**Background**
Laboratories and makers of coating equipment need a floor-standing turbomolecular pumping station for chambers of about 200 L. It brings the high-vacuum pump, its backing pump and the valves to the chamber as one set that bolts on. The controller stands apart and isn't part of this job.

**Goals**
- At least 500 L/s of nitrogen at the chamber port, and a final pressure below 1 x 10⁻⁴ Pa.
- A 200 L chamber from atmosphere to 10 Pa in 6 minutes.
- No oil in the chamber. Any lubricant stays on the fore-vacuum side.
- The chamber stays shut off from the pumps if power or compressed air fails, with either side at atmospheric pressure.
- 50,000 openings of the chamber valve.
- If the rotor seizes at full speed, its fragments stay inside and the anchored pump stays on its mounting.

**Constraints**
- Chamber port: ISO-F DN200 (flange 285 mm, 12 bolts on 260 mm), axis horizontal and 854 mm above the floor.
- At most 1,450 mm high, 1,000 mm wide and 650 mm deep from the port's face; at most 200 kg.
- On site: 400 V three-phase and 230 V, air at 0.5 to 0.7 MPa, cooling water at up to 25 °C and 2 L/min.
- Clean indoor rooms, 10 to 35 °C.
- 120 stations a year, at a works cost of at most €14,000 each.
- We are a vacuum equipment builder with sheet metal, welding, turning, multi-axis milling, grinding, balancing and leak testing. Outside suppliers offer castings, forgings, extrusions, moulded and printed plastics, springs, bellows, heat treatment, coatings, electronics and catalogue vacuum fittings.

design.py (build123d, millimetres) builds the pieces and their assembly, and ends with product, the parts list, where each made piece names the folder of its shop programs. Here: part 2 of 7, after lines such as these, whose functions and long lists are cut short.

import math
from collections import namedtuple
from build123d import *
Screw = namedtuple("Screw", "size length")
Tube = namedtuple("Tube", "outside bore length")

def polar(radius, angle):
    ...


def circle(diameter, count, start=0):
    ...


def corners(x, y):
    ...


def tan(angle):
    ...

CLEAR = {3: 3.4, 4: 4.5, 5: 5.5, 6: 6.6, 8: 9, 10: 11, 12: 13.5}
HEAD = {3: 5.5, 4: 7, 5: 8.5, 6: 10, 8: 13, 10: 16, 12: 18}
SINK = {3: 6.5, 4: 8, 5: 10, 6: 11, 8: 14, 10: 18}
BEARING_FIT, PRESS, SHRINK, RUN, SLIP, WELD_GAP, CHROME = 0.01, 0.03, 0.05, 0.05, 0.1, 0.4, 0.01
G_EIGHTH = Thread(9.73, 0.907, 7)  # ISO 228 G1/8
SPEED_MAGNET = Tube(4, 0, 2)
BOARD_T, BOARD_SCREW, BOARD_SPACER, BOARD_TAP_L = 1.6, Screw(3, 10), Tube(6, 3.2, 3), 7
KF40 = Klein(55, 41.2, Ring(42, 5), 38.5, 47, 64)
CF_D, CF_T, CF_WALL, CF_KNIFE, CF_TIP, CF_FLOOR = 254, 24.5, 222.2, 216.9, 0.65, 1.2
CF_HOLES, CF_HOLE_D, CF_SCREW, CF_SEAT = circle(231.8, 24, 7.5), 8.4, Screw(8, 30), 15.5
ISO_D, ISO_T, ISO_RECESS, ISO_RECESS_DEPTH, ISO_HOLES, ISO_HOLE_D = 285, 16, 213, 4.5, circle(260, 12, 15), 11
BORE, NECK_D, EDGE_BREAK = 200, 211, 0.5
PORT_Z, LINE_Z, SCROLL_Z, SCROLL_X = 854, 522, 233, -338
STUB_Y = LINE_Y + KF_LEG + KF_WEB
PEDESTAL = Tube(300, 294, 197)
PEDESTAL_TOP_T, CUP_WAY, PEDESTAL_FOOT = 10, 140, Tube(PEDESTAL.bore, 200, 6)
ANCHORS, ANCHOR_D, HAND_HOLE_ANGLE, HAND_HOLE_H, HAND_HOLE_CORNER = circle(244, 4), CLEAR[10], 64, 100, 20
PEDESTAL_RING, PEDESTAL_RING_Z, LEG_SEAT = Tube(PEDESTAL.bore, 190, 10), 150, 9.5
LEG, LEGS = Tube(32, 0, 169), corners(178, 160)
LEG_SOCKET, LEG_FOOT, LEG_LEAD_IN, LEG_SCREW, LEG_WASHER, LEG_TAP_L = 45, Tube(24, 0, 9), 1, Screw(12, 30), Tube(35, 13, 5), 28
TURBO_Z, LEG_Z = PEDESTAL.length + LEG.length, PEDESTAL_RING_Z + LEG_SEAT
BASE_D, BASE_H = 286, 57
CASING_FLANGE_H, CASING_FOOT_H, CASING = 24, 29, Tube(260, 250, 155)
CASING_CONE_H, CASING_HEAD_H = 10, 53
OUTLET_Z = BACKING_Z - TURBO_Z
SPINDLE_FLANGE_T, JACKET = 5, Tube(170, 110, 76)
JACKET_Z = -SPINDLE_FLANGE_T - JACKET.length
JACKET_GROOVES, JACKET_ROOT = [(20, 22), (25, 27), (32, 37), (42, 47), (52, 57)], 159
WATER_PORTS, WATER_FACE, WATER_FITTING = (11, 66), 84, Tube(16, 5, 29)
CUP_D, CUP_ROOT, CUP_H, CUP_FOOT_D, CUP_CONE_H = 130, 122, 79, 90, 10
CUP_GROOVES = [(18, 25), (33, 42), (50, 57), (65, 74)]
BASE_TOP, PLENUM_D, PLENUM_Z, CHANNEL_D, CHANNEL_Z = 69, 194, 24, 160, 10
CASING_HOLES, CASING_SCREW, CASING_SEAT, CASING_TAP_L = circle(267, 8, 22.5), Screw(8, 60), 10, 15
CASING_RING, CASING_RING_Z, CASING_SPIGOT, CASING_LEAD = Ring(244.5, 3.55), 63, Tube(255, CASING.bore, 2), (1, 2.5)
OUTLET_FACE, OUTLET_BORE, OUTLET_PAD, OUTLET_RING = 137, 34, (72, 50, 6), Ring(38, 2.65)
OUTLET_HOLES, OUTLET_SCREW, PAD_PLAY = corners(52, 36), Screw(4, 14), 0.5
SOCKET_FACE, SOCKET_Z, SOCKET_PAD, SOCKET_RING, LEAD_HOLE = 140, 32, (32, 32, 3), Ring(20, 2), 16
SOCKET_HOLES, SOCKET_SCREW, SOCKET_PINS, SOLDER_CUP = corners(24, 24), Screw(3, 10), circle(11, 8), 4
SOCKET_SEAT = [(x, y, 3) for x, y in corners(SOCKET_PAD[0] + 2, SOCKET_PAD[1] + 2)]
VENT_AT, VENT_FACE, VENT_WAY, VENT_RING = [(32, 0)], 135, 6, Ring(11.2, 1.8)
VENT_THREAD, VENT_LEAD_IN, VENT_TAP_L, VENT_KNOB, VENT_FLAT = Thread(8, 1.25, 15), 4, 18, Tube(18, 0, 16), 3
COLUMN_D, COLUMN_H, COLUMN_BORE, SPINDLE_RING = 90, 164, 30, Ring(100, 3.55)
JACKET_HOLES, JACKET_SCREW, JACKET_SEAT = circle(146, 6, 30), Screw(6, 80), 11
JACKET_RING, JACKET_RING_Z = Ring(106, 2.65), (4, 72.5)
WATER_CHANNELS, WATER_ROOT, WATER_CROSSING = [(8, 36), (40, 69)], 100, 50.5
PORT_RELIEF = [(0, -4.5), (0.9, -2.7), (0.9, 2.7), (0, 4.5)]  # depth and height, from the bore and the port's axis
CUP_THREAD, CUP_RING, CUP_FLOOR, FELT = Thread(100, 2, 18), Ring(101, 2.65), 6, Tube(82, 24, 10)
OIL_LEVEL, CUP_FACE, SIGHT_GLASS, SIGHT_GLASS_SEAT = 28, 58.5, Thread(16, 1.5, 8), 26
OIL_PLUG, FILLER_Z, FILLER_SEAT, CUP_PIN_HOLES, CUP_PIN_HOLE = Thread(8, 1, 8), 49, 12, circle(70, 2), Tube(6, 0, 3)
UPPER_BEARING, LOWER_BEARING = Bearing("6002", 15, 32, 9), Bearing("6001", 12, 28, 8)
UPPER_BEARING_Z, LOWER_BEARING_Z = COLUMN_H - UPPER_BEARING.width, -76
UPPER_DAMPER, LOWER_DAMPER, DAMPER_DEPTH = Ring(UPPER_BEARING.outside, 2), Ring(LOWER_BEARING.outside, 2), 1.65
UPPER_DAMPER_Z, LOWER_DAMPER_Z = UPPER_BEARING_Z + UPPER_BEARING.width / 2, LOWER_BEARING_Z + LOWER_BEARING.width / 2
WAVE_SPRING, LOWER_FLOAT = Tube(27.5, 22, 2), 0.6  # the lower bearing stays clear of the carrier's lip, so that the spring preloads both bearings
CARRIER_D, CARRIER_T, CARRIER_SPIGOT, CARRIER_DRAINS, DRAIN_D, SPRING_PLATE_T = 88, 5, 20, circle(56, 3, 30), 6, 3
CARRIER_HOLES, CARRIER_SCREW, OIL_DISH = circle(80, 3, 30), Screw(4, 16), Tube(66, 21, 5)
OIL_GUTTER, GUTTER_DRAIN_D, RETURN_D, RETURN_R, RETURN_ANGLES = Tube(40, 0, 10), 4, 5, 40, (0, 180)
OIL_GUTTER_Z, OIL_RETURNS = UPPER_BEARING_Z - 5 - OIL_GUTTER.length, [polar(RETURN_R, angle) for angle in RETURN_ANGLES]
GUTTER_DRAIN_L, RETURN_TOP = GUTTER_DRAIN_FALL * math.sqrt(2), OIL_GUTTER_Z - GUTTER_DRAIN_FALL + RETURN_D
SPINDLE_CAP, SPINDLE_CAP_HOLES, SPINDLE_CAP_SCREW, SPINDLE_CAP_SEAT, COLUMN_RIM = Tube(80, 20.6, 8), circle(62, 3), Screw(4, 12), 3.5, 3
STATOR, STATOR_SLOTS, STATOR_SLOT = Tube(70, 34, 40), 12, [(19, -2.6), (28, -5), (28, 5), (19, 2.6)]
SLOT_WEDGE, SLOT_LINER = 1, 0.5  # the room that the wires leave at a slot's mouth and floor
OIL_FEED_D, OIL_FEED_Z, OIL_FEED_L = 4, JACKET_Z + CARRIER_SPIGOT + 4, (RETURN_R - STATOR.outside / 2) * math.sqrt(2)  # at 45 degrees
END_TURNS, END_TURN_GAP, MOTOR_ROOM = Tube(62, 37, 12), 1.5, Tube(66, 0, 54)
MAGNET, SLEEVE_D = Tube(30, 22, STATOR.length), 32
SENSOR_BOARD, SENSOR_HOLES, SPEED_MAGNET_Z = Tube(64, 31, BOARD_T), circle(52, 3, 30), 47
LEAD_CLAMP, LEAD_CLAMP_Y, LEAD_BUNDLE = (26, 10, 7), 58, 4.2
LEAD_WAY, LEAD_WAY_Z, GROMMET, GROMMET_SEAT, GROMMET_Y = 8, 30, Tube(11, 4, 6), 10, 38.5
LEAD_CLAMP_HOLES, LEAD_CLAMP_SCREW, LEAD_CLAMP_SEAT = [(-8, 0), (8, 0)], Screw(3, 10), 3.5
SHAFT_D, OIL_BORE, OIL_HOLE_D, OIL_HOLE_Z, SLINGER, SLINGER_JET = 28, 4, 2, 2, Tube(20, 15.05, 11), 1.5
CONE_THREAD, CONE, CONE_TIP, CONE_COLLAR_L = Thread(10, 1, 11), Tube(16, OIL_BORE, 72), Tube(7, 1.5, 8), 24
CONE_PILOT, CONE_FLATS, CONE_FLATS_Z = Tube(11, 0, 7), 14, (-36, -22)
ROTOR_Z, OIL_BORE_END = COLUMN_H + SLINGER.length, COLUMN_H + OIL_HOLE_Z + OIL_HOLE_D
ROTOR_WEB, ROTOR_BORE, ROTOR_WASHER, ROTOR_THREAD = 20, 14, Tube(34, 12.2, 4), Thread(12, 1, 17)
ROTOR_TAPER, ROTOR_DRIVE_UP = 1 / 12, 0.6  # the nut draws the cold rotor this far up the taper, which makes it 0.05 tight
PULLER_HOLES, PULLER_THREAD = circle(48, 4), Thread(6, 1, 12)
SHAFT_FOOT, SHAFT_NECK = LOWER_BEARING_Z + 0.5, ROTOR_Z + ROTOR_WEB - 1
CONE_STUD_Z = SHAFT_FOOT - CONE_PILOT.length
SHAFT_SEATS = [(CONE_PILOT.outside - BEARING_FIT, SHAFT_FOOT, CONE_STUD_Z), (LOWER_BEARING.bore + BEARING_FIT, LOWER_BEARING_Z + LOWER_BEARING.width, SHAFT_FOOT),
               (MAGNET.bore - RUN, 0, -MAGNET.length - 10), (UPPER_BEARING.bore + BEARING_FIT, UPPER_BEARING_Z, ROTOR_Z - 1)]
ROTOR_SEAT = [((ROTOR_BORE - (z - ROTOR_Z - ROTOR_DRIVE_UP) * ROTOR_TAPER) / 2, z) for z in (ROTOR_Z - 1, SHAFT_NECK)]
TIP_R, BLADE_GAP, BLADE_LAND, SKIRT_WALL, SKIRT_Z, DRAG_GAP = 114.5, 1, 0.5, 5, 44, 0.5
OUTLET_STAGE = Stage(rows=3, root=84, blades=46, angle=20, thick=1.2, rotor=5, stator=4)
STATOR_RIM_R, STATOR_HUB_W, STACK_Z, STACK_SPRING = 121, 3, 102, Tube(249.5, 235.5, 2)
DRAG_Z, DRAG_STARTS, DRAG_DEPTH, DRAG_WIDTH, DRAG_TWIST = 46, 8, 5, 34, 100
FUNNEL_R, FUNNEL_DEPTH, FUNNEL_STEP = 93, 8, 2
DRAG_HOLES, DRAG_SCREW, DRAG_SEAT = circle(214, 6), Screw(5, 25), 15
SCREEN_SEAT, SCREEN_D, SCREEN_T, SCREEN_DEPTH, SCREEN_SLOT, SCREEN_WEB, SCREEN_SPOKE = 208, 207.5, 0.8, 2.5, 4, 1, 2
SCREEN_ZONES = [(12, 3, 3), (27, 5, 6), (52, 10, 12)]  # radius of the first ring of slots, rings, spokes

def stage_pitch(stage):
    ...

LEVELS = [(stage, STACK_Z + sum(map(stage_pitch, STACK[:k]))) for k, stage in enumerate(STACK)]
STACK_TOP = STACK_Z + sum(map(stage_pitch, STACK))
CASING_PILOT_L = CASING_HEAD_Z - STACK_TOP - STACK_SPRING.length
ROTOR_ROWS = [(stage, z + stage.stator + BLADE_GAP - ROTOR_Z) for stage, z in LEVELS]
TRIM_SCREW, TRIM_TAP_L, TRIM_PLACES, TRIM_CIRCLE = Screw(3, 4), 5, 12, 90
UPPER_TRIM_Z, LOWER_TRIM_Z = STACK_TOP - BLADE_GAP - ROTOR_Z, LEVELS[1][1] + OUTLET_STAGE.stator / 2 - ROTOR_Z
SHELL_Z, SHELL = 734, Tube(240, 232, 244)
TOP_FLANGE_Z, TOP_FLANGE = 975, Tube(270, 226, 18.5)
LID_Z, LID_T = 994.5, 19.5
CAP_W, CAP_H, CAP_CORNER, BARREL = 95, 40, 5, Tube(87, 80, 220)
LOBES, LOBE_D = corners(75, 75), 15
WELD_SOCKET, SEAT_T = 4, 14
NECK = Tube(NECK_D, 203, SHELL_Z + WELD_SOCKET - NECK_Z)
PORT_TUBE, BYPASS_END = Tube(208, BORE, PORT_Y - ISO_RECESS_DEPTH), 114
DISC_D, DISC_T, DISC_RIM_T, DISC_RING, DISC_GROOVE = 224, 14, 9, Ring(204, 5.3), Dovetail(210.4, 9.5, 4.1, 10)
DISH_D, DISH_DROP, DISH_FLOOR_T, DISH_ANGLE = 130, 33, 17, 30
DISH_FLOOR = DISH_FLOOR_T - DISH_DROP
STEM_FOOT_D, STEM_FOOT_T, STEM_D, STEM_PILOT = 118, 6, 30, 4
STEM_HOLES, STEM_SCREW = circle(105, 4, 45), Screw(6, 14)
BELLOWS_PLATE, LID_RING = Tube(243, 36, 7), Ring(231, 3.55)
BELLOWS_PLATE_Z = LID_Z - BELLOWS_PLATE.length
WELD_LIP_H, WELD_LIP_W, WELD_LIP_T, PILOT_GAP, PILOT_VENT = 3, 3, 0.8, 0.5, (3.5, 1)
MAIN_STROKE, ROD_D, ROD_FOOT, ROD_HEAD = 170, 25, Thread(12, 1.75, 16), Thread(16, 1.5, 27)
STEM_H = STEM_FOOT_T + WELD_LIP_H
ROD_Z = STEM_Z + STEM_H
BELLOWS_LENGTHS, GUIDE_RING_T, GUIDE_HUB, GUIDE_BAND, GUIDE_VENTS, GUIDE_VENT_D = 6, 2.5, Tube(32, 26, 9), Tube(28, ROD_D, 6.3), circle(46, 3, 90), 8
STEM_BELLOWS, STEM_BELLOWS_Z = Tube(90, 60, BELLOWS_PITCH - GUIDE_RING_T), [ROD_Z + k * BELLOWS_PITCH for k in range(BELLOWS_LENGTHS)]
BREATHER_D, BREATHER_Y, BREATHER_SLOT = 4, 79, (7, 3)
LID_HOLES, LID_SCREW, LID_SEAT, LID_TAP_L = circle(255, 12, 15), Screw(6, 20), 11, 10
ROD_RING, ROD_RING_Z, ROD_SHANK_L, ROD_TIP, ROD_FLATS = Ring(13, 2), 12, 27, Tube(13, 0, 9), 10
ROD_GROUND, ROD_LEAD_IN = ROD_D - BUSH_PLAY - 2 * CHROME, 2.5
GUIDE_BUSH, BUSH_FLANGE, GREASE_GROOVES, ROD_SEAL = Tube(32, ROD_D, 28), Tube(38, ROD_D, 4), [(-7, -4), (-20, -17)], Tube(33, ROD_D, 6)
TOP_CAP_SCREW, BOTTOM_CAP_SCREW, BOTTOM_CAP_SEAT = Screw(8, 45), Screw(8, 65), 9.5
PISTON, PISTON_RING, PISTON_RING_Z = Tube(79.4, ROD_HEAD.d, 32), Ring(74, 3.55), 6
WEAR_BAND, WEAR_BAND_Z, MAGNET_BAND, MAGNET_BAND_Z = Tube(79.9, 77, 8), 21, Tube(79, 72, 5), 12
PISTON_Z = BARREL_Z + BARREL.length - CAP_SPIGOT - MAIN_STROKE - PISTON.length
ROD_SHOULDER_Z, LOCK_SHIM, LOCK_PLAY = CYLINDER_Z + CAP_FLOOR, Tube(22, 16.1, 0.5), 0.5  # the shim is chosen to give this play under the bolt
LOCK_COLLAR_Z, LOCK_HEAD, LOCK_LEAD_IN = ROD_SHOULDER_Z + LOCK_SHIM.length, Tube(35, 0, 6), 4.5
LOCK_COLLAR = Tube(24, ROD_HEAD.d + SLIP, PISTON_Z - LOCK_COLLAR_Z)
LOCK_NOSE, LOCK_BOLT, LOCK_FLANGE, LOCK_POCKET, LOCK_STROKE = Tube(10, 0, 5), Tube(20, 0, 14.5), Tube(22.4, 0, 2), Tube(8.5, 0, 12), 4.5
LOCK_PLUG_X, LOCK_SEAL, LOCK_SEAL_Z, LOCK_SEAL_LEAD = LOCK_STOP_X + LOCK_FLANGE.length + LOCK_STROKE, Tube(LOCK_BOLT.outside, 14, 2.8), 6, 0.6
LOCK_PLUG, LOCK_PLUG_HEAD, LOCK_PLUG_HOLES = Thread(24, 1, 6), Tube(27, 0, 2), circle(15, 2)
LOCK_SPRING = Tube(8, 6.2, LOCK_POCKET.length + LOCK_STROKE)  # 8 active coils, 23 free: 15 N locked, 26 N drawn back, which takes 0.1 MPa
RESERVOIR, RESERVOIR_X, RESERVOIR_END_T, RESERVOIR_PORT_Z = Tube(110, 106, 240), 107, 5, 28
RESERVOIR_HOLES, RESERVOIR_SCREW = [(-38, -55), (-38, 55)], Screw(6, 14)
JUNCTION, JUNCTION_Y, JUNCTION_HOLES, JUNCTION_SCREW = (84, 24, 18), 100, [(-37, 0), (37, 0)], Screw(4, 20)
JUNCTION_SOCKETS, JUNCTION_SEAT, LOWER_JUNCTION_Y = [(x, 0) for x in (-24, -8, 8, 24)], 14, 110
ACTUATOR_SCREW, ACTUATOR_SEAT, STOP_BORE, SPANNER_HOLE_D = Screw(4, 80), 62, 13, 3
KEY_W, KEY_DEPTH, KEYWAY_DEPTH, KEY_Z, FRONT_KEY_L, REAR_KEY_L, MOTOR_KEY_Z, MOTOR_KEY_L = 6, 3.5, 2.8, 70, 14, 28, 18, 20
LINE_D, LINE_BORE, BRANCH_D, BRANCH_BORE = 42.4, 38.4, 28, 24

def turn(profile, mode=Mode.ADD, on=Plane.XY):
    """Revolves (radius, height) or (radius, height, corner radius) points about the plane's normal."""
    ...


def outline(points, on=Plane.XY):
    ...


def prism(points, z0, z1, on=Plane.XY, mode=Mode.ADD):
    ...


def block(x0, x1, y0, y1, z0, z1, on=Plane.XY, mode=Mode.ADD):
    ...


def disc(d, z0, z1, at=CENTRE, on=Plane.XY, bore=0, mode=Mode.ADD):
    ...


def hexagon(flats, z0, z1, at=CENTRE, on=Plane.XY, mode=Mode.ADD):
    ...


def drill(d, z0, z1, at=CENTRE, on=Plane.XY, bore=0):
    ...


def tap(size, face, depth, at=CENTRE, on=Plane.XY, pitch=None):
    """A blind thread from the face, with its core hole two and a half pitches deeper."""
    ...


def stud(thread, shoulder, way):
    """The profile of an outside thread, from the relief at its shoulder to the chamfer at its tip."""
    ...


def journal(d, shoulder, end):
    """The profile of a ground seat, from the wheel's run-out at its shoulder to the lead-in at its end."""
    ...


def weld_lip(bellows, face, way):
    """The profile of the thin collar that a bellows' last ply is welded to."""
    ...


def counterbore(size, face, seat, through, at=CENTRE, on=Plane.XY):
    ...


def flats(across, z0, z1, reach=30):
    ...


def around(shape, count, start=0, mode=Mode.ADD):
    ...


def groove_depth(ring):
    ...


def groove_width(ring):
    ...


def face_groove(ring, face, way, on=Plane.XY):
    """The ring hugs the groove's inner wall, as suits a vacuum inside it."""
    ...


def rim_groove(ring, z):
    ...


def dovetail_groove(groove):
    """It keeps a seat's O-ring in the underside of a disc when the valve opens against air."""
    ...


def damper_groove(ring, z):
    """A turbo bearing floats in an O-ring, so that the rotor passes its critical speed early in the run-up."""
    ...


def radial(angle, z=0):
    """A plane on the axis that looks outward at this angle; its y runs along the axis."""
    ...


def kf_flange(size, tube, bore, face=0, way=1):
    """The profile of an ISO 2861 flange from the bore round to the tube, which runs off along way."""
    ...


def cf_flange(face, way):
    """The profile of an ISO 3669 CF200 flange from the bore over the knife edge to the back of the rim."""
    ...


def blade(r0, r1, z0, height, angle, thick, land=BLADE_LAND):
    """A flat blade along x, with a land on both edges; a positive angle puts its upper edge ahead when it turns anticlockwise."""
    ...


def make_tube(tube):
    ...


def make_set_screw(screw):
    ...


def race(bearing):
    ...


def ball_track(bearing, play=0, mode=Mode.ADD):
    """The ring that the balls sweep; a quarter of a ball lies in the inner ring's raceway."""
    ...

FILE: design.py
def make_outer_ring(bearing):
    """With its balls as one ring."""
    with BuildPart() as piece:
        disc(bearing.outside, 0, bearing.width, bore=race(bearing) + 0.5)
        ball_track(bearing)
    return piece.part


def key_outline(length, width, on=Plane.XY):
    with BuildSketch(on) as sketch:
        with Locations((0, length / 2)):
            SlotOverall(length, width, rotation=90)
    return sketch.sketch


def make_key(length):
    with BuildPart() as piece:
        extrude(key_outline(length, KEY_W), KEY_W)
    return piece.part


def key_seat(shaft, z0, length):
    extrude(key_outline(length, KEY_W - PRESS, radial(90, z0).offset(shaft / 2 - KEY_DEPTH)), KEY_W, mode=Mode.SUBTRACT)  # P9


def keyed_bore(shaft, z0, z1):
    drill(shaft, z0, z1)
    block(-KEY_W / 2, KEY_W / 2, 0, shaft / 2 + KEYWAY_DEPTH, z0, z1, mode=Mode.SUBTRACT)  # DIN 6885


# ======== Pedestal

def make_pedestal_shell():
    with BuildPart() as piece:
        disc(PEDESTAL.outside, 0, PEDESTAL.length, bore=PEDESTAL.bore)
        # a hand hole at the rear reaches the anchors and the oil drain, and lets the oil cup out
        window = [(PEDESTAL.bore / 2 + x, y) for x, y in corners(20, HAND_HOLE_H)]
        revolve(outline(window, radial(-HAND_HOLE_ANGLE / 2, PEDESTAL.length / 2)), Axis.Z, HAND_HOLE_ANGLE, mode=Mode.SUBTRACT)
        fillet(piece.edges().filter_by(GeomType.LINE).group_by(SortBy.LENGTH)[0], HAND_HOLE_CORNER)
    return piece.part


def make_pedestal_top():
    with BuildPart() as piece:
        disc(PEDESTAL.bore, 0, PEDESTAL_TOP_T, bore=CUP_WAY)
        drill(LEG.outside, 0, PEDESTAL_TOP_T, LEGS)
    return piece.part


def make_pedestal_ring():
    """The legs stand on it; their seats are bored in line with the top's holes after welding."""
    with BuildPart() as piece:
        disc(PEDESTAL_RING.outside, 0, PEDESTAL_RING.length, bore=PEDESTAL_RING.bore)
        drill(LEG.outside, LEG_SEAT, PEDESTAL_RING.length, LEGS)
        drill(LEG_FOOT.outside, 0, LEG_SEAT, LEGS)
    return piece.part


def make_pedestal_foot():
    with BuildPart() as piece:
        disc(PEDESTAL_FOOT.outside, 0, PEDESTAL_FOOT.length, bore=PEDESTAL_FOOT.bore)
        drill(ANCHOR_D, 0, PEDESTAL_FOOT.length, ANCHORS)
        drill(HEAD[LEG_SCREW.size], 0, PEDESTAL_FOOT.length, LEGS)  # the leg screws' driver passes through
    return piece.part


# ======== Turbo pump

def make_turbo_leg():
    """Its origin is the shoulder that it stands on; its head is shrunk into the warmed base."""
    foot, body, head, neck, lead = (LEG_FOOT.outside - SLIP) / 2, (LEG.outside - SLIP) / 2, (LEG.outside + SHRINK) / 2, TURBO_Z - LEG_Z, LEG_LEAD_IN
    low, top = -LEG_FOOT.length, neck + LEG_SOCKET
    with BuildPart() as piece:
        turn([(0, low), (foot - lead, low), (foot, low + lead), (foot, 0), (body - lead, 0), (body, lead), (body, neck - lead), (head, neck),
              (head, top - lead), (head - lead, top), (0, top)])
        tap(LEG_SCREW.size, low, LEG_TAP_L)
    return piece.part


def outlet_pad(play, on=Plane.XY):
    with BuildSketch(on) as sketch:
        Circle(OUTLET_PAD[0] / 2 + play)
        Rectangle(BASE_D, OUTLET_PAD[1] + 2 * play, mode=Mode.INTERSECT)
        fillet(sketch.vertices().filter_by(lambda v: abs(v.Y) > 1), 5 + play)
    return sketch.sketch


def make_turbo_base():
    spigot, outlet, socket = (CASING.bore - SLIP) / 2, radial(270, OUTLET_Z), radial(90, SOCKET_Z)
    with BuildPart() as piece:
        turn([(COLUMN_D / 2, 0), (BASE_D / 2, 0), (BASE_D / 2, BASE_H - 0.5), (BASE_D / 2 - 0.5, BASE_H), (spigot, BASE_H), (spigot, BASE_TOP - 1),
              (spigot - 1, BASE_TOP), (PLENUM_D / 2, BASE_TOP), (PLENUM_D / 2, CHANNEL_Z), (CHANNEL_D / 2, CHANNEL_Z),
              (CHANNEL_D / 2, PLENUM_Z), (COLUMN_D / 2, PLENUM_Z)])
        rim_groove(CASING_RING, CASING_RING_Z)
        face_groove(SPINDLE_RING, 0, 1)
        counterbore(CASING_SCREW.size, 0, CASING_SEAT, BASE_H, CASING_HOLES)
        drill(LEG.outside, 0, LEG_SOCKET, LEGS)
        tap(JACKET_SCREW.size, 0, 12, JACKET_HOLES)
        tap(JUNCTION_SCREW.size, 0, 8, [(x, LOWER_JUNCTION_Y + y) for x, y in JUNCTION_HOLES])
        tap(DRAG_SCREW.size, BASE_TOP, -12, DRAG_HOLES)
        tap(LEAD_CLAMP_SCREW.size, PLENUM_Z, -8, [(x, LEAD_CLAMP_Y + y) for x, y in LEAD_CLAMP_HOLES])
        extrude(outlet_pad(PAD_PLAY, outlet.offset(OUTLET_FACE)), 10, mode=Mode.SUBTRACT)
        drill(OUTLET_BORE - 1, CHANNEL_D / 2 + 2, OUTLET_FACE, on=outlet)
        tap(OUTLET_SCREW.size, OUTLET_FACE, -10, OUTLET_HOLES, outlet)
        prism(SOCKET_SEAT, SOCKET_FACE, BASE_D, socket, Mode.SUBTRACT)
        drill(LEAD_HOLE, CHANNEL_D / 2 + 2, SOCKET_FACE, on=socket)
        tap(SOCKET_SCREW.size, SOCKET_FACE, -8, SOCKET_HOLES, socket)
        drill(VENT_KNOB.outside + 2, VENT_FACE, BASE_D, VENT_AT, socket)
        drill(VENT_RING.bore + 2 * groove_width(VENT_RING), VENT_FACE - groove_depth(VENT_RING), VENT_FACE, VENT_AT, socket)
        drill(CLEAR[VENT_THREAD.d], VENT_FACE - VENT_LEAD_IN, VENT_FACE, VENT_AT, socket)
        tap(VENT_THREAD.d, VENT_FACE, -VENT_TAP_L, VENT_AT, socket)
        drill(VENT_WAY, CHANNEL_D / 2 + 2, VENT_FACE, VENT_AT, socket)
    return piece.part


def make_vent_screw():
    """A turn lets air creep along its flat into the stopped pump."""
    r, end = VENT_KNOB.outside / 2, VENT_KNOB.length
    with BuildPart() as piece:
        turn([(0, end), (r - 1, end), (r, end - 1), (r, 0), *stud(VENT_THREAD, 0, -1), (0, -VENT_THREAD.length)])
        block(VENT_FLAT, r, -r, r, -VENT_THREAD.length, -1, mode=Mode.SUBTRACT)
    return piece.part


def make_outlet_stub():
    face = -STUB_Y - OUTLET_FACE
    with BuildPart() as piece:
        extrude(outlet_pad(0), OUTLET_PAD[2])
        turn([*kf_flange(KF40, LINE_D, OUTLET_BORE, face, -1), (LINE_D / 2, 0), (OUTLET_BORE / 2, 0)])
        drill(OUTLET_BORE, 0, face)
        face_groove(OUTLET_RING, 0, 1)
        drill(CLEAR[OUTLET_SCREW.size], 0, OUTLET_PAD[2], OUTLET_HOLES)
    return piece.part


def make_turbo_socket():
    with BuildPart() as piece:
        prism([(x, y, 3) for x, y in corners(*SOCKET_PAD[:2])], 0, SOCKET_PAD[2])
        disc(23, 0, 22)
        drill(19, 10, 22)
        disc(1.5, -SOLDER_CUP, 19, SOCKET_PINS)
        face_groove(SOCKET_RING, 0, 1)
        drill(CLEAR[SOCKET_SCREW.size], 0, SOCKET_PAD[2], SOCKET_HOLES)
    return piece.part


def make_lead_clamp():
    """It holds the motor and sensor leads down, clear of the rotor's skirt."""
    length, width, height = LEAD_CLAMP
    with BuildPart() as piece:
        prism([(x, y, 2) for x, y in corners(length, width)], 0, height)
        block(-LEAD_BUNDLE / 2, LEAD_BUNDLE / 2, -width, width, 0, LEAD_BUNDLE, mode=Mode.SUBTRACT)
        counterbore(LEAD_CLAMP_SCREW.size, height, LEAD_CLAMP_SEAT, 0, LEAD_CLAMP_HOLES)
    return piece.part


def gutter_drain(angle):
    """A plane in the oil gutter's corner that looks outward and down; the drill comes in through the bearing's seat."""
    return Plane((*polar(OIL_GUTTER.outside / 2, angle), OIL_GUTTER_Z), (*polar(1, angle + 90), 0), (*polar(1, angle), -1))


def oil_feed(angle):
    """A plane on the motor's bore, under the winding, that looks outward and up; the drill comes in through the open foot."""
    return Plane((*polar(STATOR.outside / 2, angle), OIL_FEED_Z), (*polar(1, angle + 90), 0), (*polar(1, angle), 1))


def make_spindle_housing():
    """The shaft's shoulder throws the upper bearing's oil into a gutter; two bores lead it past the motor, and their feeds pour it over the lower bearing."""
    rim = COLUMN_H + COLUMN_RIM
    body, column, land = (JACKET.bore - SLIP) / 2, (COLUMN_D - SLIP) / 2, JACKET_Z - groove_depth(CUP_RING)
    seat, ledge, skirt, foot = UPPER_BEARING.outside / 2 + SLIP, UPPER_BEARING_Z - SLIP, CARRIER_D / 2 + 0.5, land - CUP_THREAD.length
    with BuildPart() as piece:
        turn([(skirt, foot), *stud(CUP_THREAD, land, -1)[::-1], (CUP_THREAD.d / 2, land), (CUP_THREAD.d / 2, JACKET_Z), (body, JACKET_Z),
              (body, -SPINDLE_FLANGE_T), (JACKET.outside / 2, -SPINDLE_FLANGE_T), (JACKET.outside / 2, 0), (column, 0), (column, rim - 2),
              (column - 2, rim), (seat, rim), (seat, ledge), (seat - 2.5, ledge), (seat - 2.5, UPPER_BEARING_Z - 5),
              (COLUMN_BORE / 2, UPPER_BEARING_Z - 5), (COLUMN_BORE / 2, MOTOR_ROOM.length), (MOTOR_ROOM.outside / 2, MOTOR_ROOM.length),
              (MOTOR_ROOM.outside / 2, 0), (STATOR.outside / 2, 0), (STATOR.outside / 2, JACKET_Z), (skirt, JACKET_Z)])
        drill(SPINDLE_CAP.outside, COLUMN_H, rim)  # the register that centres the cap on the bearing's seat
        damper_groove(UPPER_DAMPER, UPPER_DAMPER_Z)
        for z in JACKET_RING_Z:
            rim_groove(JACKET_RING, JACKET_Z + z)
        for z0, z1 in WATER_CHANNELS:
            drill(JACKET.bore, JACKET_Z + z0, JACKET_Z + z1, bore=WATER_ROOT)
        # water crosses from the lower channel to the upper one opposite the ports
        block(-JACKET.bore, -WATER_CROSSING, -30, 30, JACKET_Z + WATER_CHANNELS[0][1], JACKET_Z + WATER_CHANNELS[1][0], mode=Mode.SUBTRACT)
        drill(CLEAR[JACKET_SCREW.size], -SPINDLE_FLANGE_T, 0, JACKET_HOLES)
        drill(OIL_GUTTER.outside, OIL_GUTTER_Z, OIL_GUTTER_Z + OIL_GUTTER.length)
        drill(RETURN_D, JACKET_Z, RETURN_TOP, OIL_RETURNS)
        for angle in RETURN_ANGLES:
            drill(GUTTER_DRAIN_D, -GUTTER_DRAIN_D, GUTTER_DRAIN_L, on=gutter_drain(angle))
            drill(OIL_FEED_D, -OIL_FEED_D, OIL_FEED_L, on=oil_feed(angle))
        drill(LEAD_WAY, 0, COLUMN_D, on=radial(90, LEAD_WAY_Z))
        drill(GROMMET_SEAT, GROMMET_Y, COLUMN_D, on=radial(90, LEAD_WAY_Z))
        tap(CARRIER_SCREW.size, JACKET_Z, 10, CARRIER_HOLES)
        tap(SPINDLE_CAP_SCREW.size, COLUMN_H, -10, SPINDLE_CAP_HOLES)
        tap(BOARD_SCREW.size, MOTOR_ROOM.length, BOARD_TAP_L, SENSOR_HOLES)
    return piece.part


def make_water_jacket():
    with BuildPart() as piece:
        turn([(JACKET.bore / 2, 0), (JACKET.outside / 2, 0), (JACKET.outside / 2, JACKET.length - 0.5), (JACKET.outside / 2 - 0.5, JACKET.length),
              (JACKET.bore / 2 + 0.6, JACKET.length), (JACKET.bore / 2, JACKET.length - 1.2)])
        for z0, z1 in JACKET_GROOVES:
            drill(JACKET.outside, z0, z1, bore=JACKET_ROOT)
        counterbore(JACKET_SCREW.size, 0, JACKET_SEAT, JACKET.length, JACKET_HOLES)
        for z in WATER_PORTS:
            turn([(JACKET.bore / 2 + depth, z + height) for depth, height in PORT_RELIEF], Mode.SUBTRACT)  # the lower O-ring passes clear of the port's edge
            drill(WATER_FITTING.outside + 1, WATER_FACE, JACKET.outside, on=radial(0, z))
            tap(G_EIGHTH.d, WATER_FACE, -9, on=radial(0, z), pitch=G_EIGHTH.pitch)
            drill(WATER_FITTING.bore, 0, WATER_FACE, on=radial(0, z))
    return piece.part


def make_water_fitting():
    r, end = WATER_FITTING.outside / 2, WATER_FITTING.length
    with BuildPart() as piece:
        turn([(0, -G_EIGHTH.length), (G_EIGHTH.d / 2, -G_EIGHTH.length), (G_EIGHTH.d / 2, 0), (r - 1.2, 0), (r - 1.2, end - 6), (r, end - 5),
              (r, end - 3), (r - 2, end - 3), (r - 2, end - 2), (r + 0.5, end - 2), (r + 0.5, end), (0, end)])
        hexagon(14, 0, 8)
        drill(WATER_FITTING.bore, -G_EIGHTH.length, end)
        drill(8, 10, end)
    return piece.part


def make_oil_cup():
    """The oil is read, filled and drained in place; for an overhaul a pin spanner undoes the cup's oiled thread."""
    mouth, seat, bore = CUP_RING.bore / 2 + CUP_RING.cord + 0.5, CUP_H - groove_depth(CUP_RING), (CUP_THREAD.d - CUP_THREAD.pitch) / 2
    relief = seat - CUP_THREAD.length
    with BuildPart() as piece:
        turn([(0, 0), (CUP_FOOT_D / 2, 0), (CUP_D / 2, CUP_CONE_H), (CUP_D / 2, CUP_H), (mouth, CUP_H), (mouth, seat), (CUP_THREAD.d / 2, seat),
              (CUP_THREAD.d / 2, relief), (bore, relief), (bore, 2 * CUP_FLOOR), (FELT.outside / 2 + 1, CUP_FLOOR), (0, CUP_FLOOR)])
        drill(CUP_THREAD.d + 1, relief - 2.5 * CUP_THREAD.pitch, relief)
        for z0, z1 in CUP_GROOVES:
            drill(CUP_D, z0, z1, bore=CUP_ROOT)
        # sight glass and filler at the rear, drain and pin holes underneath
        for z, port, spot in ((OIL_LEVEL, SIGHT_GLASS, SIGHT_GLASS_SEAT), (FILLER_Z, OIL_PLUG, FILLER_SEAT)):
            drill(spot, CUP_FACE, CUP_D, on=radial(90, z))
            drill(port.d, 0, CUP_FACE, on=radial(90, z))
        drill(OIL_PLUG.d, 0, CUP_FLOOR)
        drill(CUP_PIN_HOLE.outside, 0, CUP_PIN_HOLE.length, CUP_PIN_HOLES)
    return piece.part


def make_sight_glass():
    with BuildPart() as piece:
        disc(SIGHT_GLASS.d, -SIGHT_GLASS.length, 0, bore=11)
        disc(20, 0, 1.5)
        hexagon(17, 1.5, 5.5)
        drill(11, 3.5, 5.5)
    return piece.part


def make_oil_plug():
    return make_set_screw(Screw(OIL_PLUG.d, OIL_PLUG.length))


def make_oil_felt():
    return make_tube(FELT)


def make_oil_cone():
    """It clamps the lower bearing and lifts oil: its narrow mouth meters some 6 mL a minute into the wider bore. A ground pilot centres it."""
    step, point = CONE_TIP.length - CONE.length, 0.3 * CONE.bore
    with BuildPart() as piece:
        turn([(CONE.bore / 2, 0), (CONE.outside / 2, 0), (CONE.outside / 2, -CONE_COLLAR_L), (CONE_TIP.outside / 2, -CONE.length), (0, -CONE.length),
              (0, step - point), (CONE.bore / 2, step)])
        tap(CONE_THREAD.d, 0, -CONE_PILOT.length - CONE_THREAD.length - 1, pitch=CONE_THREAD.pitch)
        drill(CONE_PILOT.outside, 0, -CONE_PILOT.length)
        drill(CONE_TIP.bore, 0, -CONE.length)
        flats(CONE_FLATS, *CONE_FLATS_Z)
    return piece.part


def make_bearing_carrier():
    """The lower bearing floats in it between the wave spring and a lip. Its flange shuts the oil returns, and its dish leads all their oil into the bearing."""
    spigot, seat, lip = (STATOR.outside - RUN) / 2, LOWER_BEARING.outside / 2 + SLIP, LOWER_BEARING_Z + LOWER_BEARING.width + LOWER_FLOAT - JACKET_Z
    with BuildPart() as piece:
        turn([(seat, -CARRIER_T), (CARRIER_D / 2, -CARRIER_T), (CARRIER_D / 2, 0), (spigot, 0), (spigot, CARRIER_SPIGOT - 0.5), (spigot - 0.5, CARRIER_SPIGOT),
              (OIL_DISH.outside / 2, CARRIER_SPIGOT), (OIL_DISH.bore / 2, CARRIER_SPIGOT - OIL_DISH.length), (OIL_DISH.bore / 2, lip), (seat, lip)])
        damper_groove(LOWER_DAMPER, LOWER_DAMPER_Z - JACKET_Z)
        drill(DRAIN_D, -CARRIER_T, CARRIER_SPIGOT, CARRIER_DRAINS)  # breathers and overflow, high in the dish and aside from the feeds
        drill(CLEAR[CARRIER_SCREW.size], -CARRIER_T, 0, CARRIER_HOLES)
    return piece.part


def make_spring_plate():
    seat = LOWER_BEARING_Z - WAVE_SPRING.length - JACKET_Z + CARRIER_T
    with BuildPart() as piece:
        disc(CARRIER_D, -SPRING_PLATE_T, 0)
        disc(LOWER_BEARING.outside - SLIP, 0, seat)
        drill(WAVE_SPRING.bore, -SPRING_PLATE_T, seat)
        drill(DRAIN_D, -SPRING_PLATE_T, 0, CARRIER_DRAINS)
        drill(CLEAR[CARRIER_SCREW.size], -SPRING_PLATE_T, 0, CARRIER_HOLES)
    return piece.part


def make_turbo_shaft():
    pilot, lower, magnet, upper = (journal(*seat) for seat in SHAFT_SEATS)
    foot, low, high = CONE_STUD_Z - CONE_THREAD.length, LOWER_BEARING.bore / 2 + 2, UPPER_BEARING.bore / 2 + 2
    with BuildPart() as piece:
        turn([(0, foot), *stud(CONE_THREAD, CONE_STUD_Z, -1)[::-1], *pilot[::-1], *lower[::-1], (low, lower[0][1]), (low, magnet[-1][1], 1), *magnet[::-1],
              (SHAFT_D / 2, 0), (SHAFT_D / 2, UPPER_BEARING_Z - 9), (high, UPPER_BEARING_Z - 9, 2), (high, UPPER_BEARING_Z), *upper, *ROTOR_SEAT,
              *stud(ROTOR_THREAD, SHAFT_NECK, 1), (0, SHAFT_NECK + ROTOR_THREAD.length)])
        drill(OIL_BORE, foot, OIL_BORE_END)
        drill(OIL_HOLE_D, -SHAFT_D, SHAFT_D, on=radial(0, COLUMN_H + OIL_HOLE_Z))
        for angle in (0, 180):
            drill(SPEED_MAGNET.outside + SLIP, SHAFT_D / 2 - SPEED_MAGNET.length - 0.2, SHAFT_D, on=radial(angle, SPEED_MAGNET_Z))
    return piece.part


def make_magnet_sleeve():
    return make_tube(Tube(SLEEVE_D, MAGNET.outside - PRESS, MAGNET.length))


def make_stator_core():
    with BuildPart() as piece:
        disc(STATOR.outside - RUN, 0, STATOR.length, bore=STATOR.bore)
        around(prism(STATOR_SLOT, 0, STATOR.length, mode=Mode.PRIVATE), STATOR_SLOTS, mode=Mode.SUBTRACT)
        around(block(STATOR.bore / 2 - 1, STATOR_SLOT[0][0], -1, 1, 0, STATOR.length, mode=Mode.PRIVATE), STATOR_SLOTS, mode=Mode.SUBTRACT)
    return piece.part


def make_stator_winding():
    """The wires leave the slots straight, so that the end turns stand clear of the core's edges."""
    (mouth, _), (floor, _) = STATOR_SLOT[:2]
    with BuildPart() as wires:
        prism(STATOR_SLOT, -END_TURN_GAP, STATOR.length + END_TURN_GAP)
        split(bisect_by=Plane.YZ.offset(mouth + SLOT_WEDGE))
        split(bisect_by=Plane.YZ.offset(floor - SLOT_LINER), keep=Keep.BOTTOM)
    with BuildPart() as piece:
        disc(END_TURNS.outside, -END_TURNS.length, -END_TURN_GAP, bore=END_TURNS.bore)
        around(wires.part, STATOR_SLOTS)
        disc(END_TURNS.outside, STATOR.length + END_TURN_GAP, STATOR.length + END_TURNS.length, bore=END_TURNS.bore)
    return piece.part


def make_sensor_board():
    """Hall speed sensor and thermistor; it hangs face down over the winding."""
    with BuildPart() as piece:
        disc(SENSOR_BOARD.outside, 0, BOARD_T, bore=SENSOR_BOARD.bore)
        drill(BOARD_SPACER.bore, 0, BOARD_T, [(x, -y) for x, y in SENSOR_HOLES])
    return piece.part


def make_spindle_cap():
    with BuildPart() as piece:
        disc(SPINDLE_CAP.outside - RUN, 0, SPINDLE_CAP.length, bore=SPINDLE_CAP.bore)
        drill(UPPER_BEARING.outside - 4, 0, 2 * OIL_HOLE_Z)
        counterbore(SPINDLE_CAP_SCREW.size, SPINDLE_CAP.length, SPINDLE_CAP_SEAT, 0, SPINDLE_CAP_HOLES)
    return piece.part


def make_oil_slinger():
    with BuildPart() as piece:
        disc(SLINGER.outside, 0, SLINGER.length, bore=SLINGER.bore)
        drill(SLINGER.bore + 1, OIL_HOLE_Z - 1, OIL_HOLE_Z + 1)
        drill(SLINGER_JET, -SLINGER.outside, SLINGER.outside, on=radial(0, OIL_HOLE_Z))
    return piece.part


def rotor_bell():
    """The hub and the drag skirt; the origin is the face that sits on the oil slinger."""
    tops = {stage: z + stage_pitch(stage) - BLADE_GAP - ROTOR_Z for stage, z in LEVELS}
    low, middle, high = tops
    skirt, hollow, small_end = SKIRT_Z - ROTOR_Z, STACK_Z - ROTOR_Z, (ROTOR_BORE - ROTOR_WEB * ROTOR_TAPER) / 2
    with BuildPart() as bell:
        turn([(low.root, skirt), (low.root, tops[low]), (middle.root, tops[low]), (middle.root, tops[middle]), (high.root, tops[middle]),
              (high.root, tops[high]), (36, tops[high]), (36, ROTOR_WEB, 6), (small_end, ROTOR_WEB), (ROTOR_BORE / 2, 0), (48, 0, 3),
              (48, tops[low] - 6), (62, tops[low] - 6, 6), (62, hollow), (low.root - SKIRT_WALL, hollow, 6), (low.root - SKIRT_WALL, skirt)])
    return bell.part


def trim_seats(count):
    """Planes on the hub, looking outward, at so many of the lower trim threads."""
    return [radial(360 * k / count, LOWER_TRIM_Z).offset(OUTLET_STAGE.root) for k in range(count)]


def make_turbo_rotor():
    """Eight blade rows and a drag skirt in one piece; a puller in the web's blind threads bears on the shaft's end and lifts it off."""
    with BuildPart() as piece:
        add(rotor_bell())
        tap(PULLER_THREAD.d, ROTOR_WEB, -PULLER_THREAD.length, PULLER_HOLES)
        tap(TRIM_SCREW.size, UPPER_TRIM_Z, -TRIM_TAP_L, circle(TRIM_CIRCLE, TRIM_PLACES))
        for seat in trim_seats(TRIM_PLACES):
            tap(TRIM_SCREW.size, 0, -TRIM_TAP_L, on=seat)
        for stage, z in ROTOR_ROWS:
            around(blade(stage.root - 3, TIP_R + 1, z, stage.rotor, stage.angle, stage.thick), stage.blades)
        disc(2 * TIP_R, -ROTOR_Z, STACK_TOP, mode=Mode.INTERSECT)
    return piece.part


def make_rotor_washer():
    return make_tube(ROTOR_WASHER)


def make_stator_half(stage):
    inner, outer = stage.root + BLADE_GAP, TIP_R + BLADE_GAP
    with BuildPart() as piece:
        disc(2 * STATOR_RIM_R, 0, stage.stator, bore=2 * outer)
        disc(2 * (inner + STATOR_HUB_W), 0, stage.stator, bore=2 * inner)
        around(blade(inner + 1, outer + 1, 0, stage.stator, -stage.angle, stage.thick), stage.blades, 180 / stage.blades)
        split(bisect_by=Plane.XZ.offset(-SLIP), keep=Keep.BOTTOM)
    return piece.part


def make_spacer(stage):
    with BuildPart() as piece:
        disc(CASING.bore - 2 * SLIP, 0, stage_pitch(stage), bore=2 * (TIP_R + BLADE_GAP))
        drill(2 * (STATOR_RIM_R + SLIP), 0, stage.stator)
    return piece.part

def make_drag_stator():
    """A funnel gathers the gas from under the last stator row; left-hand grooves lead what the skirt drags round down to the base."""
    bore, foot, top = OUTLET_STAGE.root + DRAG_GAP, DRAG_Z - BASE_TOP, STACK_Z - BASE_TOP
    spigot, rim, mouth = (PLENUM_D - SLIP) / 2, CASING.bore / 2 - SLIP, TIP_R + BLADE_GAP
    with BuildPart() as piece:
        turn([(bore, foot), (spigot - 1, foot), (spigot, foot + 1), (spigot, 0), (rim, 0), (rim, top), (mouth, top), (mouth, top - FUNNEL_STEP),
              (FUNNEL_R, top - FUNNEL_DEPTH), (bore, top - FUNNEL_DEPTH)])
        with BuildSketch(Plane.XY.offset(foot - 1), mode=Mode.PRIVATE) as groove:
            Circle(bore + DRAG_DEPTH)
            Circle(bore - 1, mode=Mode.SUBTRACT)
            Polygon((0, 0), polar(rim, 5), polar(rim, 5 + DRAG_WIDTH), align=None, mode=Mode.INTERSECT)
            fillet(groove.vertices().sort_by_distance((0, 0, 0))[-2:], 2)
        around(Solid.extrude_linear_with_rotation(groove.sketch.face(), (0, 0, 0), (0, 0, top - foot + 2), -DRAG_TWIST), DRAG_STARTS, mode=Mode.SUBTRACT)
        counterbore(DRAG_SCREW.size, top, DRAG_SEAT, 0, DRAG_HOLES)
    return piece.part


def make_casing_foot():
    with BuildPart() as piece:
        turn([(CASING.bore / 2 + CASING_LEAD[0], 0), (BASE_D / 2 - 0.5, 0), (BASE_D / 2, 0.5), (BASE_D / 2, CASING_FLANGE_H), (CASING.outside / 2, CASING_FOOT_H),
              (CASING.bore / 2, CASING_FOOT_H), (CASING.bore / 2, CASING_LEAD[1])])
        drill(CASING_SPIGOT.outside, CASING_FOOT_H - CASING_SPIGOT.length, CASING_FOOT_H)
        tap(CASING_SCREW.size, 0, CASING_TAP_L, CASING_HOLES)
    return piece.part


def make_casing_shell():
    """The welded casing is bored, and faced at its foot and its spigot, in one setting."""
    with BuildPart() as piece:
        disc(CASING.outside, 0, CASING.length, bore=CASING.bore)
        disc(CASING_SPIGOT.outside - SLIP, -CASING_SPIGOT.length, 0, bore=CASING.bore)
    return piece.part


def make_casing_head():
    """Shoulder, neck and CF200 inlet flange; its spigot presses the wave spring on the stator stack."""
    spigot, pilot = -CASING_PILOT_L, (CASING.bore - SLIP) / 2
    with BuildPart() as piece:
        turn([*cf_flange(CASING_HEAD_H, -1), (NECK_D / 2, CASING_HEAD_H - CF_T), (NECK_D / 2, CASING_CONE_H), (CASING.outside / 2, 0.5),
              (CASING.outside / 2, 0), (pilot, 0), (pilot, spigot), (TIP_R + BLADE_GAP, spigot), (BORE / 2, CASING_CONE_H - 4)])
        drill(SCREEN_SEAT, CASING_HEAD_H - SCREEN_DEPTH, CASING_HEAD_H)
        drill(CF_SCREW.size, CASING_HEAD_H - CF_T, CASING_HEAD_H, CF_HOLES)
    return piece.part


def make_inlet_screen():
    """Rings of slots between spokes keep screws and shards out of the blades."""
    with BuildPart() as piece:
        with BuildSketch():
            Circle(SCREEN_D / 2)
            for first, rings, spokes in SCREEN_ZONES:
                for radius in (first + k * (SCREEN_SLOT + SCREEN_WEB) for k in range(rings)):
                    land = math.degrees(math.asin((SCREEN_SPOKE + SCREEN_SLOT) / 2 / radius))
                    with BuildLine(mode=Mode.PRIVATE) as middle:
                        CenterArc((0, 0), radius, land, 360 / spokes - 2 * land)
                    around(SlotArc(middle.edge(), SCREEN_SLOT, mode=Mode.PRIVATE), spokes, mode=Mode.SUBTRACT)
        extrude(amount=SCREEN_T)
    return piece.part


# ======== Main valve

def make_valve_foot():
    with BuildPart() as piece:
        turn([*cf_flange(0, 1), (BORE / 2, CF_T)])
        drill(NECK_D + WELD_GAP, CF_T - WELD_SOCKET, CF_T)
        drill(SINK[CF_SCREW.size], CF_T, CF_SEAT, CF_HOLES)
        drill(CF_HOLE_D, 0, CF_SEAT, CF_HOLES)
    return piece.part


def make_valve_neck():
    return make_tube(NECK)


def make_valve_seat():
    with BuildPart() as piece:
        disc(SHELL.bore, 0, SEAT_T, bore=BORE)
        drill(NECK_D + WELD_GAP, 0, WELD_SOCKET)
    return piece.part


def make_valve_shell():
    with BuildPart() as piece:
        disc(SHELL.outside, 0, SHELL.length, bore=SHELL.bore)
        drill(PORT_TUBE.outside, 0, SHELL.outside, on=radial(90, PORT_Z - SHELL_Z))
        drill(LINE_D, 0, SHELL.outside, on=radial(270, PORT_Z - SHELL_Z))
    return piece.part


def make_port_tube():
    with BuildPart() as piece:
        disc(PORT_TUBE.outside, 0, PORT_TUBE.length, bore=PORT_TUBE.bore)
        drill(SHELL.bore, -SHELL.length, SHELL.length, on=radial(90, PORT_TUBE.length))
    return piece.part


def make_chamber_flange():
    with BuildPart() as piece:
        disc(ISO_D, 0, ISO_T, bore=PORT_TUBE.outside)
        drill(ISO_RECESS, 0, ISO_RECESS_DEPTH)
        chamfer(piece.edges().group_by(Axis.Z)[0], EDGE_BREAK)
        drill(ISO_HOLE_D, 0, ISO_T, ISO_HOLES)
    return piece.part


def make_stub(tube, bore, length):
    with BuildPart() as piece:
        turn([*kf_flange(KF40, tube, bore), (tube / 2, length), (bore / 2, length)])
    return piece.part


def make_bypass_stub():
    return make_stub(LINE_D, LINE_BORE, -STUB_Y - BYPASS_END)


def make_top_flange():
    floor = BELLOWS_PLATE_Z - TOP_FLANGE_Z
    with BuildPart() as piece:
        disc(TOP_FLANGE.outside, 0, TOP_FLANGE.length, bore=TOP_FLANGE.bore)
        drill(SHELL.outside + WELD_GAP, 0, SHELL_Z + SHELL.length - TOP_FLANGE_Z)
        drill(BELLOWS_PLATE.outside + WELD_GAP, floor, TOP_FLANGE.length)
        face_groove(LID_RING, floor, -1)
        tap(LID_SCREW.size, TOP_FLANGE.length, -LID_TAP_L, LID_HOLES)
    return piece.part


def pilot_vent():
    """It vents the pocket of the stem's pilot, out past the stem's foot."""
    with BuildSketch() as sketch:
        with Locations((STEM_FOOT_D / 4, 0)):
            SlotCenterToCenter(STEM_FOOT_D / 2, PILOT_VENT[0])
    return sketch.sketch


def make_main_disc():
    """Its middle is dished, which gives the folds of the bellows their room at full lift."""
    r, slope = DISH_D / 2, tan(DISH_ANGLE)
    with BuildPart() as piece:
        turn([(0, -DISH_DROP), (r, -DISH_DROP), (r + DISH_DROP * slope, 0), (DISC_D / 2, 0), (DISC_D / 2, DISC_RIM_T),
              (r + (DISC_T - DISH_FLOOR) * slope, DISC_T), (r, DISH_FLOOR), (0, DISH_FLOOR)])
        dovetail_groove(DISC_GROOVE)
        drill(STEM_D, DISH_FLOOR - STEM_PILOT - PILOT_GAP, DISH_FLOOR)
        extrude(Pos(0, 0, DISH_FLOOR) * pilot_vent(), -PILOT_VENT[1], mode=Mode.SUBTRACT)
        tap(STEM_SCREW.size, DISH_FLOOR, -10, STEM_HOLES)
    return piece.part


def make_valve_stem():
    """The rod is screwed down over its stud, so that the lowest guide ring meets no joint."""
    with BuildPart() as piece:
        turn([(0, 0), (STEM_FOOT_D / 2, 0), (STEM_FOOT_D / 2, STEM_FOOT_T), *weld_lip(STEM_BELLOWS, STEM_FOOT_T, 1), *stud(ROD_FOOT, STEM_H, 1),
              (0, STEM_H + ROD_FOOT.length)])
        disc(STEM_D - SLIP, -STEM_PILOT, 0)
        drill(CLEAR[STEM_SCREW.size], 0, STEM_FOOT_T, STEM_HOLES)
    return piece.part


def make_stem_bellows():
    """The envelope of an edge-welded bellows."""
    return make_tube(STEM_BELLOWS)


def make_guide_ring():
    """A length of bellows is welded to each of its two lips; its band slides on the rod, on the air side."""
    half, groove = GUIDE_RING_T / 2, GUIDE_BAND.length / 2 + SLIP
    with BuildPart() as piece:
        disc(STEM_BELLOWS.outside, -half, half)
        disc(GUIDE_HUB.outside, -GUIDE_HUB.length / 2, GUIDE_HUB.length / 2)
        drill(STEM_BELLOWS.outside, WELD_LIP_T - half, half - WELD_LIP_T, bore=STEM_BELLOWS.outside - 2 * WELD_LIP_W)
        drill(GUIDE_HUB.bore, -GUIDE_HUB.length / 2, GUIDE_HUB.length / 2)
        drill(GUIDE_BAND.outside, -groove, groove)
        drill(GUIDE_VENT_D, -half, half, GUIDE_VENTS)
    return piece.part


def make_bellows_plate():
    r, bore, top = BELLOWS_PLATE.outside / 2, BELLOWS_PLATE.bore / 2, BELLOWS_PLATE.length
    with BuildPart() as piece:
        turn([(bore, top), (r, top), (r, 0), *weld_lip(STEM_BELLOWS, 0, -1), (bore, -WELD_LIP_H)])
    return piece.part


def make_valve_lid():
    with BuildPart() as piece:
        disc(TOP_FLANGE.outside, 0, LID_T, bore=GUIDE_BUSH.outside)
        counterbore(LID_SCREW.size, LID_T, LID_SEAT, 0, LID_HOLES)
        counterbore(BOTTOM_CAP_SCREW.size, 0, BOTTOM_CAP_SEAT, LID_T, LOBES)
        tap(JUNCTION_SCREW.size, LID_T, -7, [(x, JUNCTION_Y + y) for x, y in JUNCTION_HOLES])
        tap(RESERVOIR_SCREW.size, LID_T, -10, [(RESERVOIR_X + x, y) for x, y in RESERVOIR_HOLES])
        # the inside of the bellows breathes through a channel and a hole behind the cylinder
        extrude(key_outline(BREATHER_Y + BREATHER_SLOT[0] / 2, BREATHER_SLOT[0]), BREATHER_SLOT[1], mode=Mode.SUBTRACT)
        drill(BREATHER_D, 0, LID_T, [(0, BREATHER_Y)])
    return piece.part


def make_guide_bush():
    """Its flange stops on the lid, centres the cylinder's bottom cap and keeps the rod seal in."""
    seat, nose, bore = (GUIDE_BUSH.outside + PRESS) / 2, GUIDE_BUSH.outside / 2 - 0.25, GUIDE_BUSH.bore / 2
    with BuildPart() as piece:
        turn([(bore, 0), (seat, 0), (seat, 1 - LID_T), (nose, -LID_T), (nose, -GUIDE_BUSH.length), (bore, -GUIDE_BUSH.length)])
        disc(BUSH_FLANGE.outside - RUN, 0, BUSH_FLANGE.length, bore=BUSH_FLANGE.bore)
        for z0, z1 in GREASE_GROOVES:
            drill(GUIDE_BUSH.bore + 1.5, z0, z1)
    return piece.part


def make_piston_rod():
    """Its foot is tapered to pass the rod seal and the guide bands; an O-ring on its shank seals the piston's bore."""
    r, shoulder, piston = ROD_GROUND / 2, ROD_SHOULDER_Z - ROD_Z, PISTON_Z - ROD_Z
    neck = piston + ROD_SHANK_L
    tip = neck + ROD_HEAD.length
    with BuildPart() as piece:
        turn([(0, 0), (r - 1, 0), (r, ROD_LEAD_IN), (r, shoulder - 0.5), (r - 0.5, shoulder), (ROD_HEAD.d / 2, shoulder),
              (ROD_HEAD.d / 2, neck), *stud(ROD_HEAD, neck, 1), (0, tip)])
        disc(ROD_TIP.outside, tip, tip + ROD_TIP.length)
        tap(ROD_FOOT.d, 0, ROD_FOOT.length + 3)
        rim_groove(ROD_RING, piston + ROD_RING_Z)
        flats(ROD_FLATS, tip + 1, tip + ROD_TIP.length)  # they hold it for the piston nut, by which it is then screwed onto the stem
    return piece.part


def make_lock_collar():
    """The bolt over its head holds the disc down against 4.6 kN, of a vented pump and the O-ring; its cone pushes the bolt aside on the way in."""
    bore, neck, head = LOCK_COLLAR.bore / 2, LOCK_COLLAR.outside / 2, LOCK_HEAD.outside / 2
    with BuildPart() as piece:
        turn([(bore, 0), (head - LOCK_LEAD_IN, 0), (head, LOCK_LEAD_IN), (head, LOCK_HEAD.length), (neck, LOCK_HEAD.length, 1),
              (neck, LOCK_COLLAR.length), (bore, LOCK_COLLAR.length)])
    return piece.part


def make_lock_bolt():
    """It is its own piston; the origin is the root of its nose."""
    back = LOCK_BOLT.length + LOCK_FLANGE.length
    with BuildPart() as piece:
        turn([(0, LOCK_BOLT.length), *journal(LOCK_BOLT.outside - RUN, LOCK_BOLT.length, 0), (0, 0)])
        disc(LOCK_NOSE.outside, -LOCK_NOSE.length, 0)
        disc(LOCK_FLANGE.outside, LOCK_BOLT.length, back)
        drill(LOCK_SEAL.outside, LOCK_SEAL_Z - SLIP, LOCK_SEAL_Z + LOCK_SEAL.length + SLIP, bore=LOCK_SEAL.bore)
        drill(LOCK_POCKET.outside, back - LOCK_POCKET.length, back)
    return piece.part


def make_lock_spring():
    return make_tube(LOCK_SPRING)


def make_lock_plug():
    """It lies flush in the cap's side; the spanner holes vent the spring's room."""
    with BuildPart() as piece:
        turn([(0, LOCK_PLUG.length), *stud(LOCK_PLUG, LOCK_PLUG.length, -1), (0, 0)])
        disc(LOCK_PLUG_HEAD.outside - PAD_PLAY, LOCK_PLUG.length, LOCK_PLUG.length + LOCK_PLUG_HEAD.length)
        drill(SPANNER_HOLE_D, 0, LOCK_PLUG.length + LOCK_PLUG_HEAD.length, LOCK_PLUG_HOLES)
    return piece.part


def make_main_piston():
    bore = (PISTON.bore + SLIP) / 2
    with BuildPart() as piece:
        turn([(bore + 0.6, 0), (PISTON.outside / 2, 0), (PISTON.outside / 2, PISTON.length), (bore, PISTON.length), (bore, 1.5)])
        rim_groove(PISTON_RING, PISTON_RING_Z)
        for band, z in ((WEAR_BAND, WEAR_BAND_Z), (MAGNET_BAND, MAGNET_BAND_Z)):
            drill(BARREL.bore, z, z + band.length, bore=band.bore)
    return piece.part


def make_split_band(band):
    with BuildPart() as piece:
        disc(band.outside, 0, band.length, bore=band.bore)
        block(0, band.outside, -1, 1, 0, band.length, mode=Mode.SUBTRACT)
    return piece.part
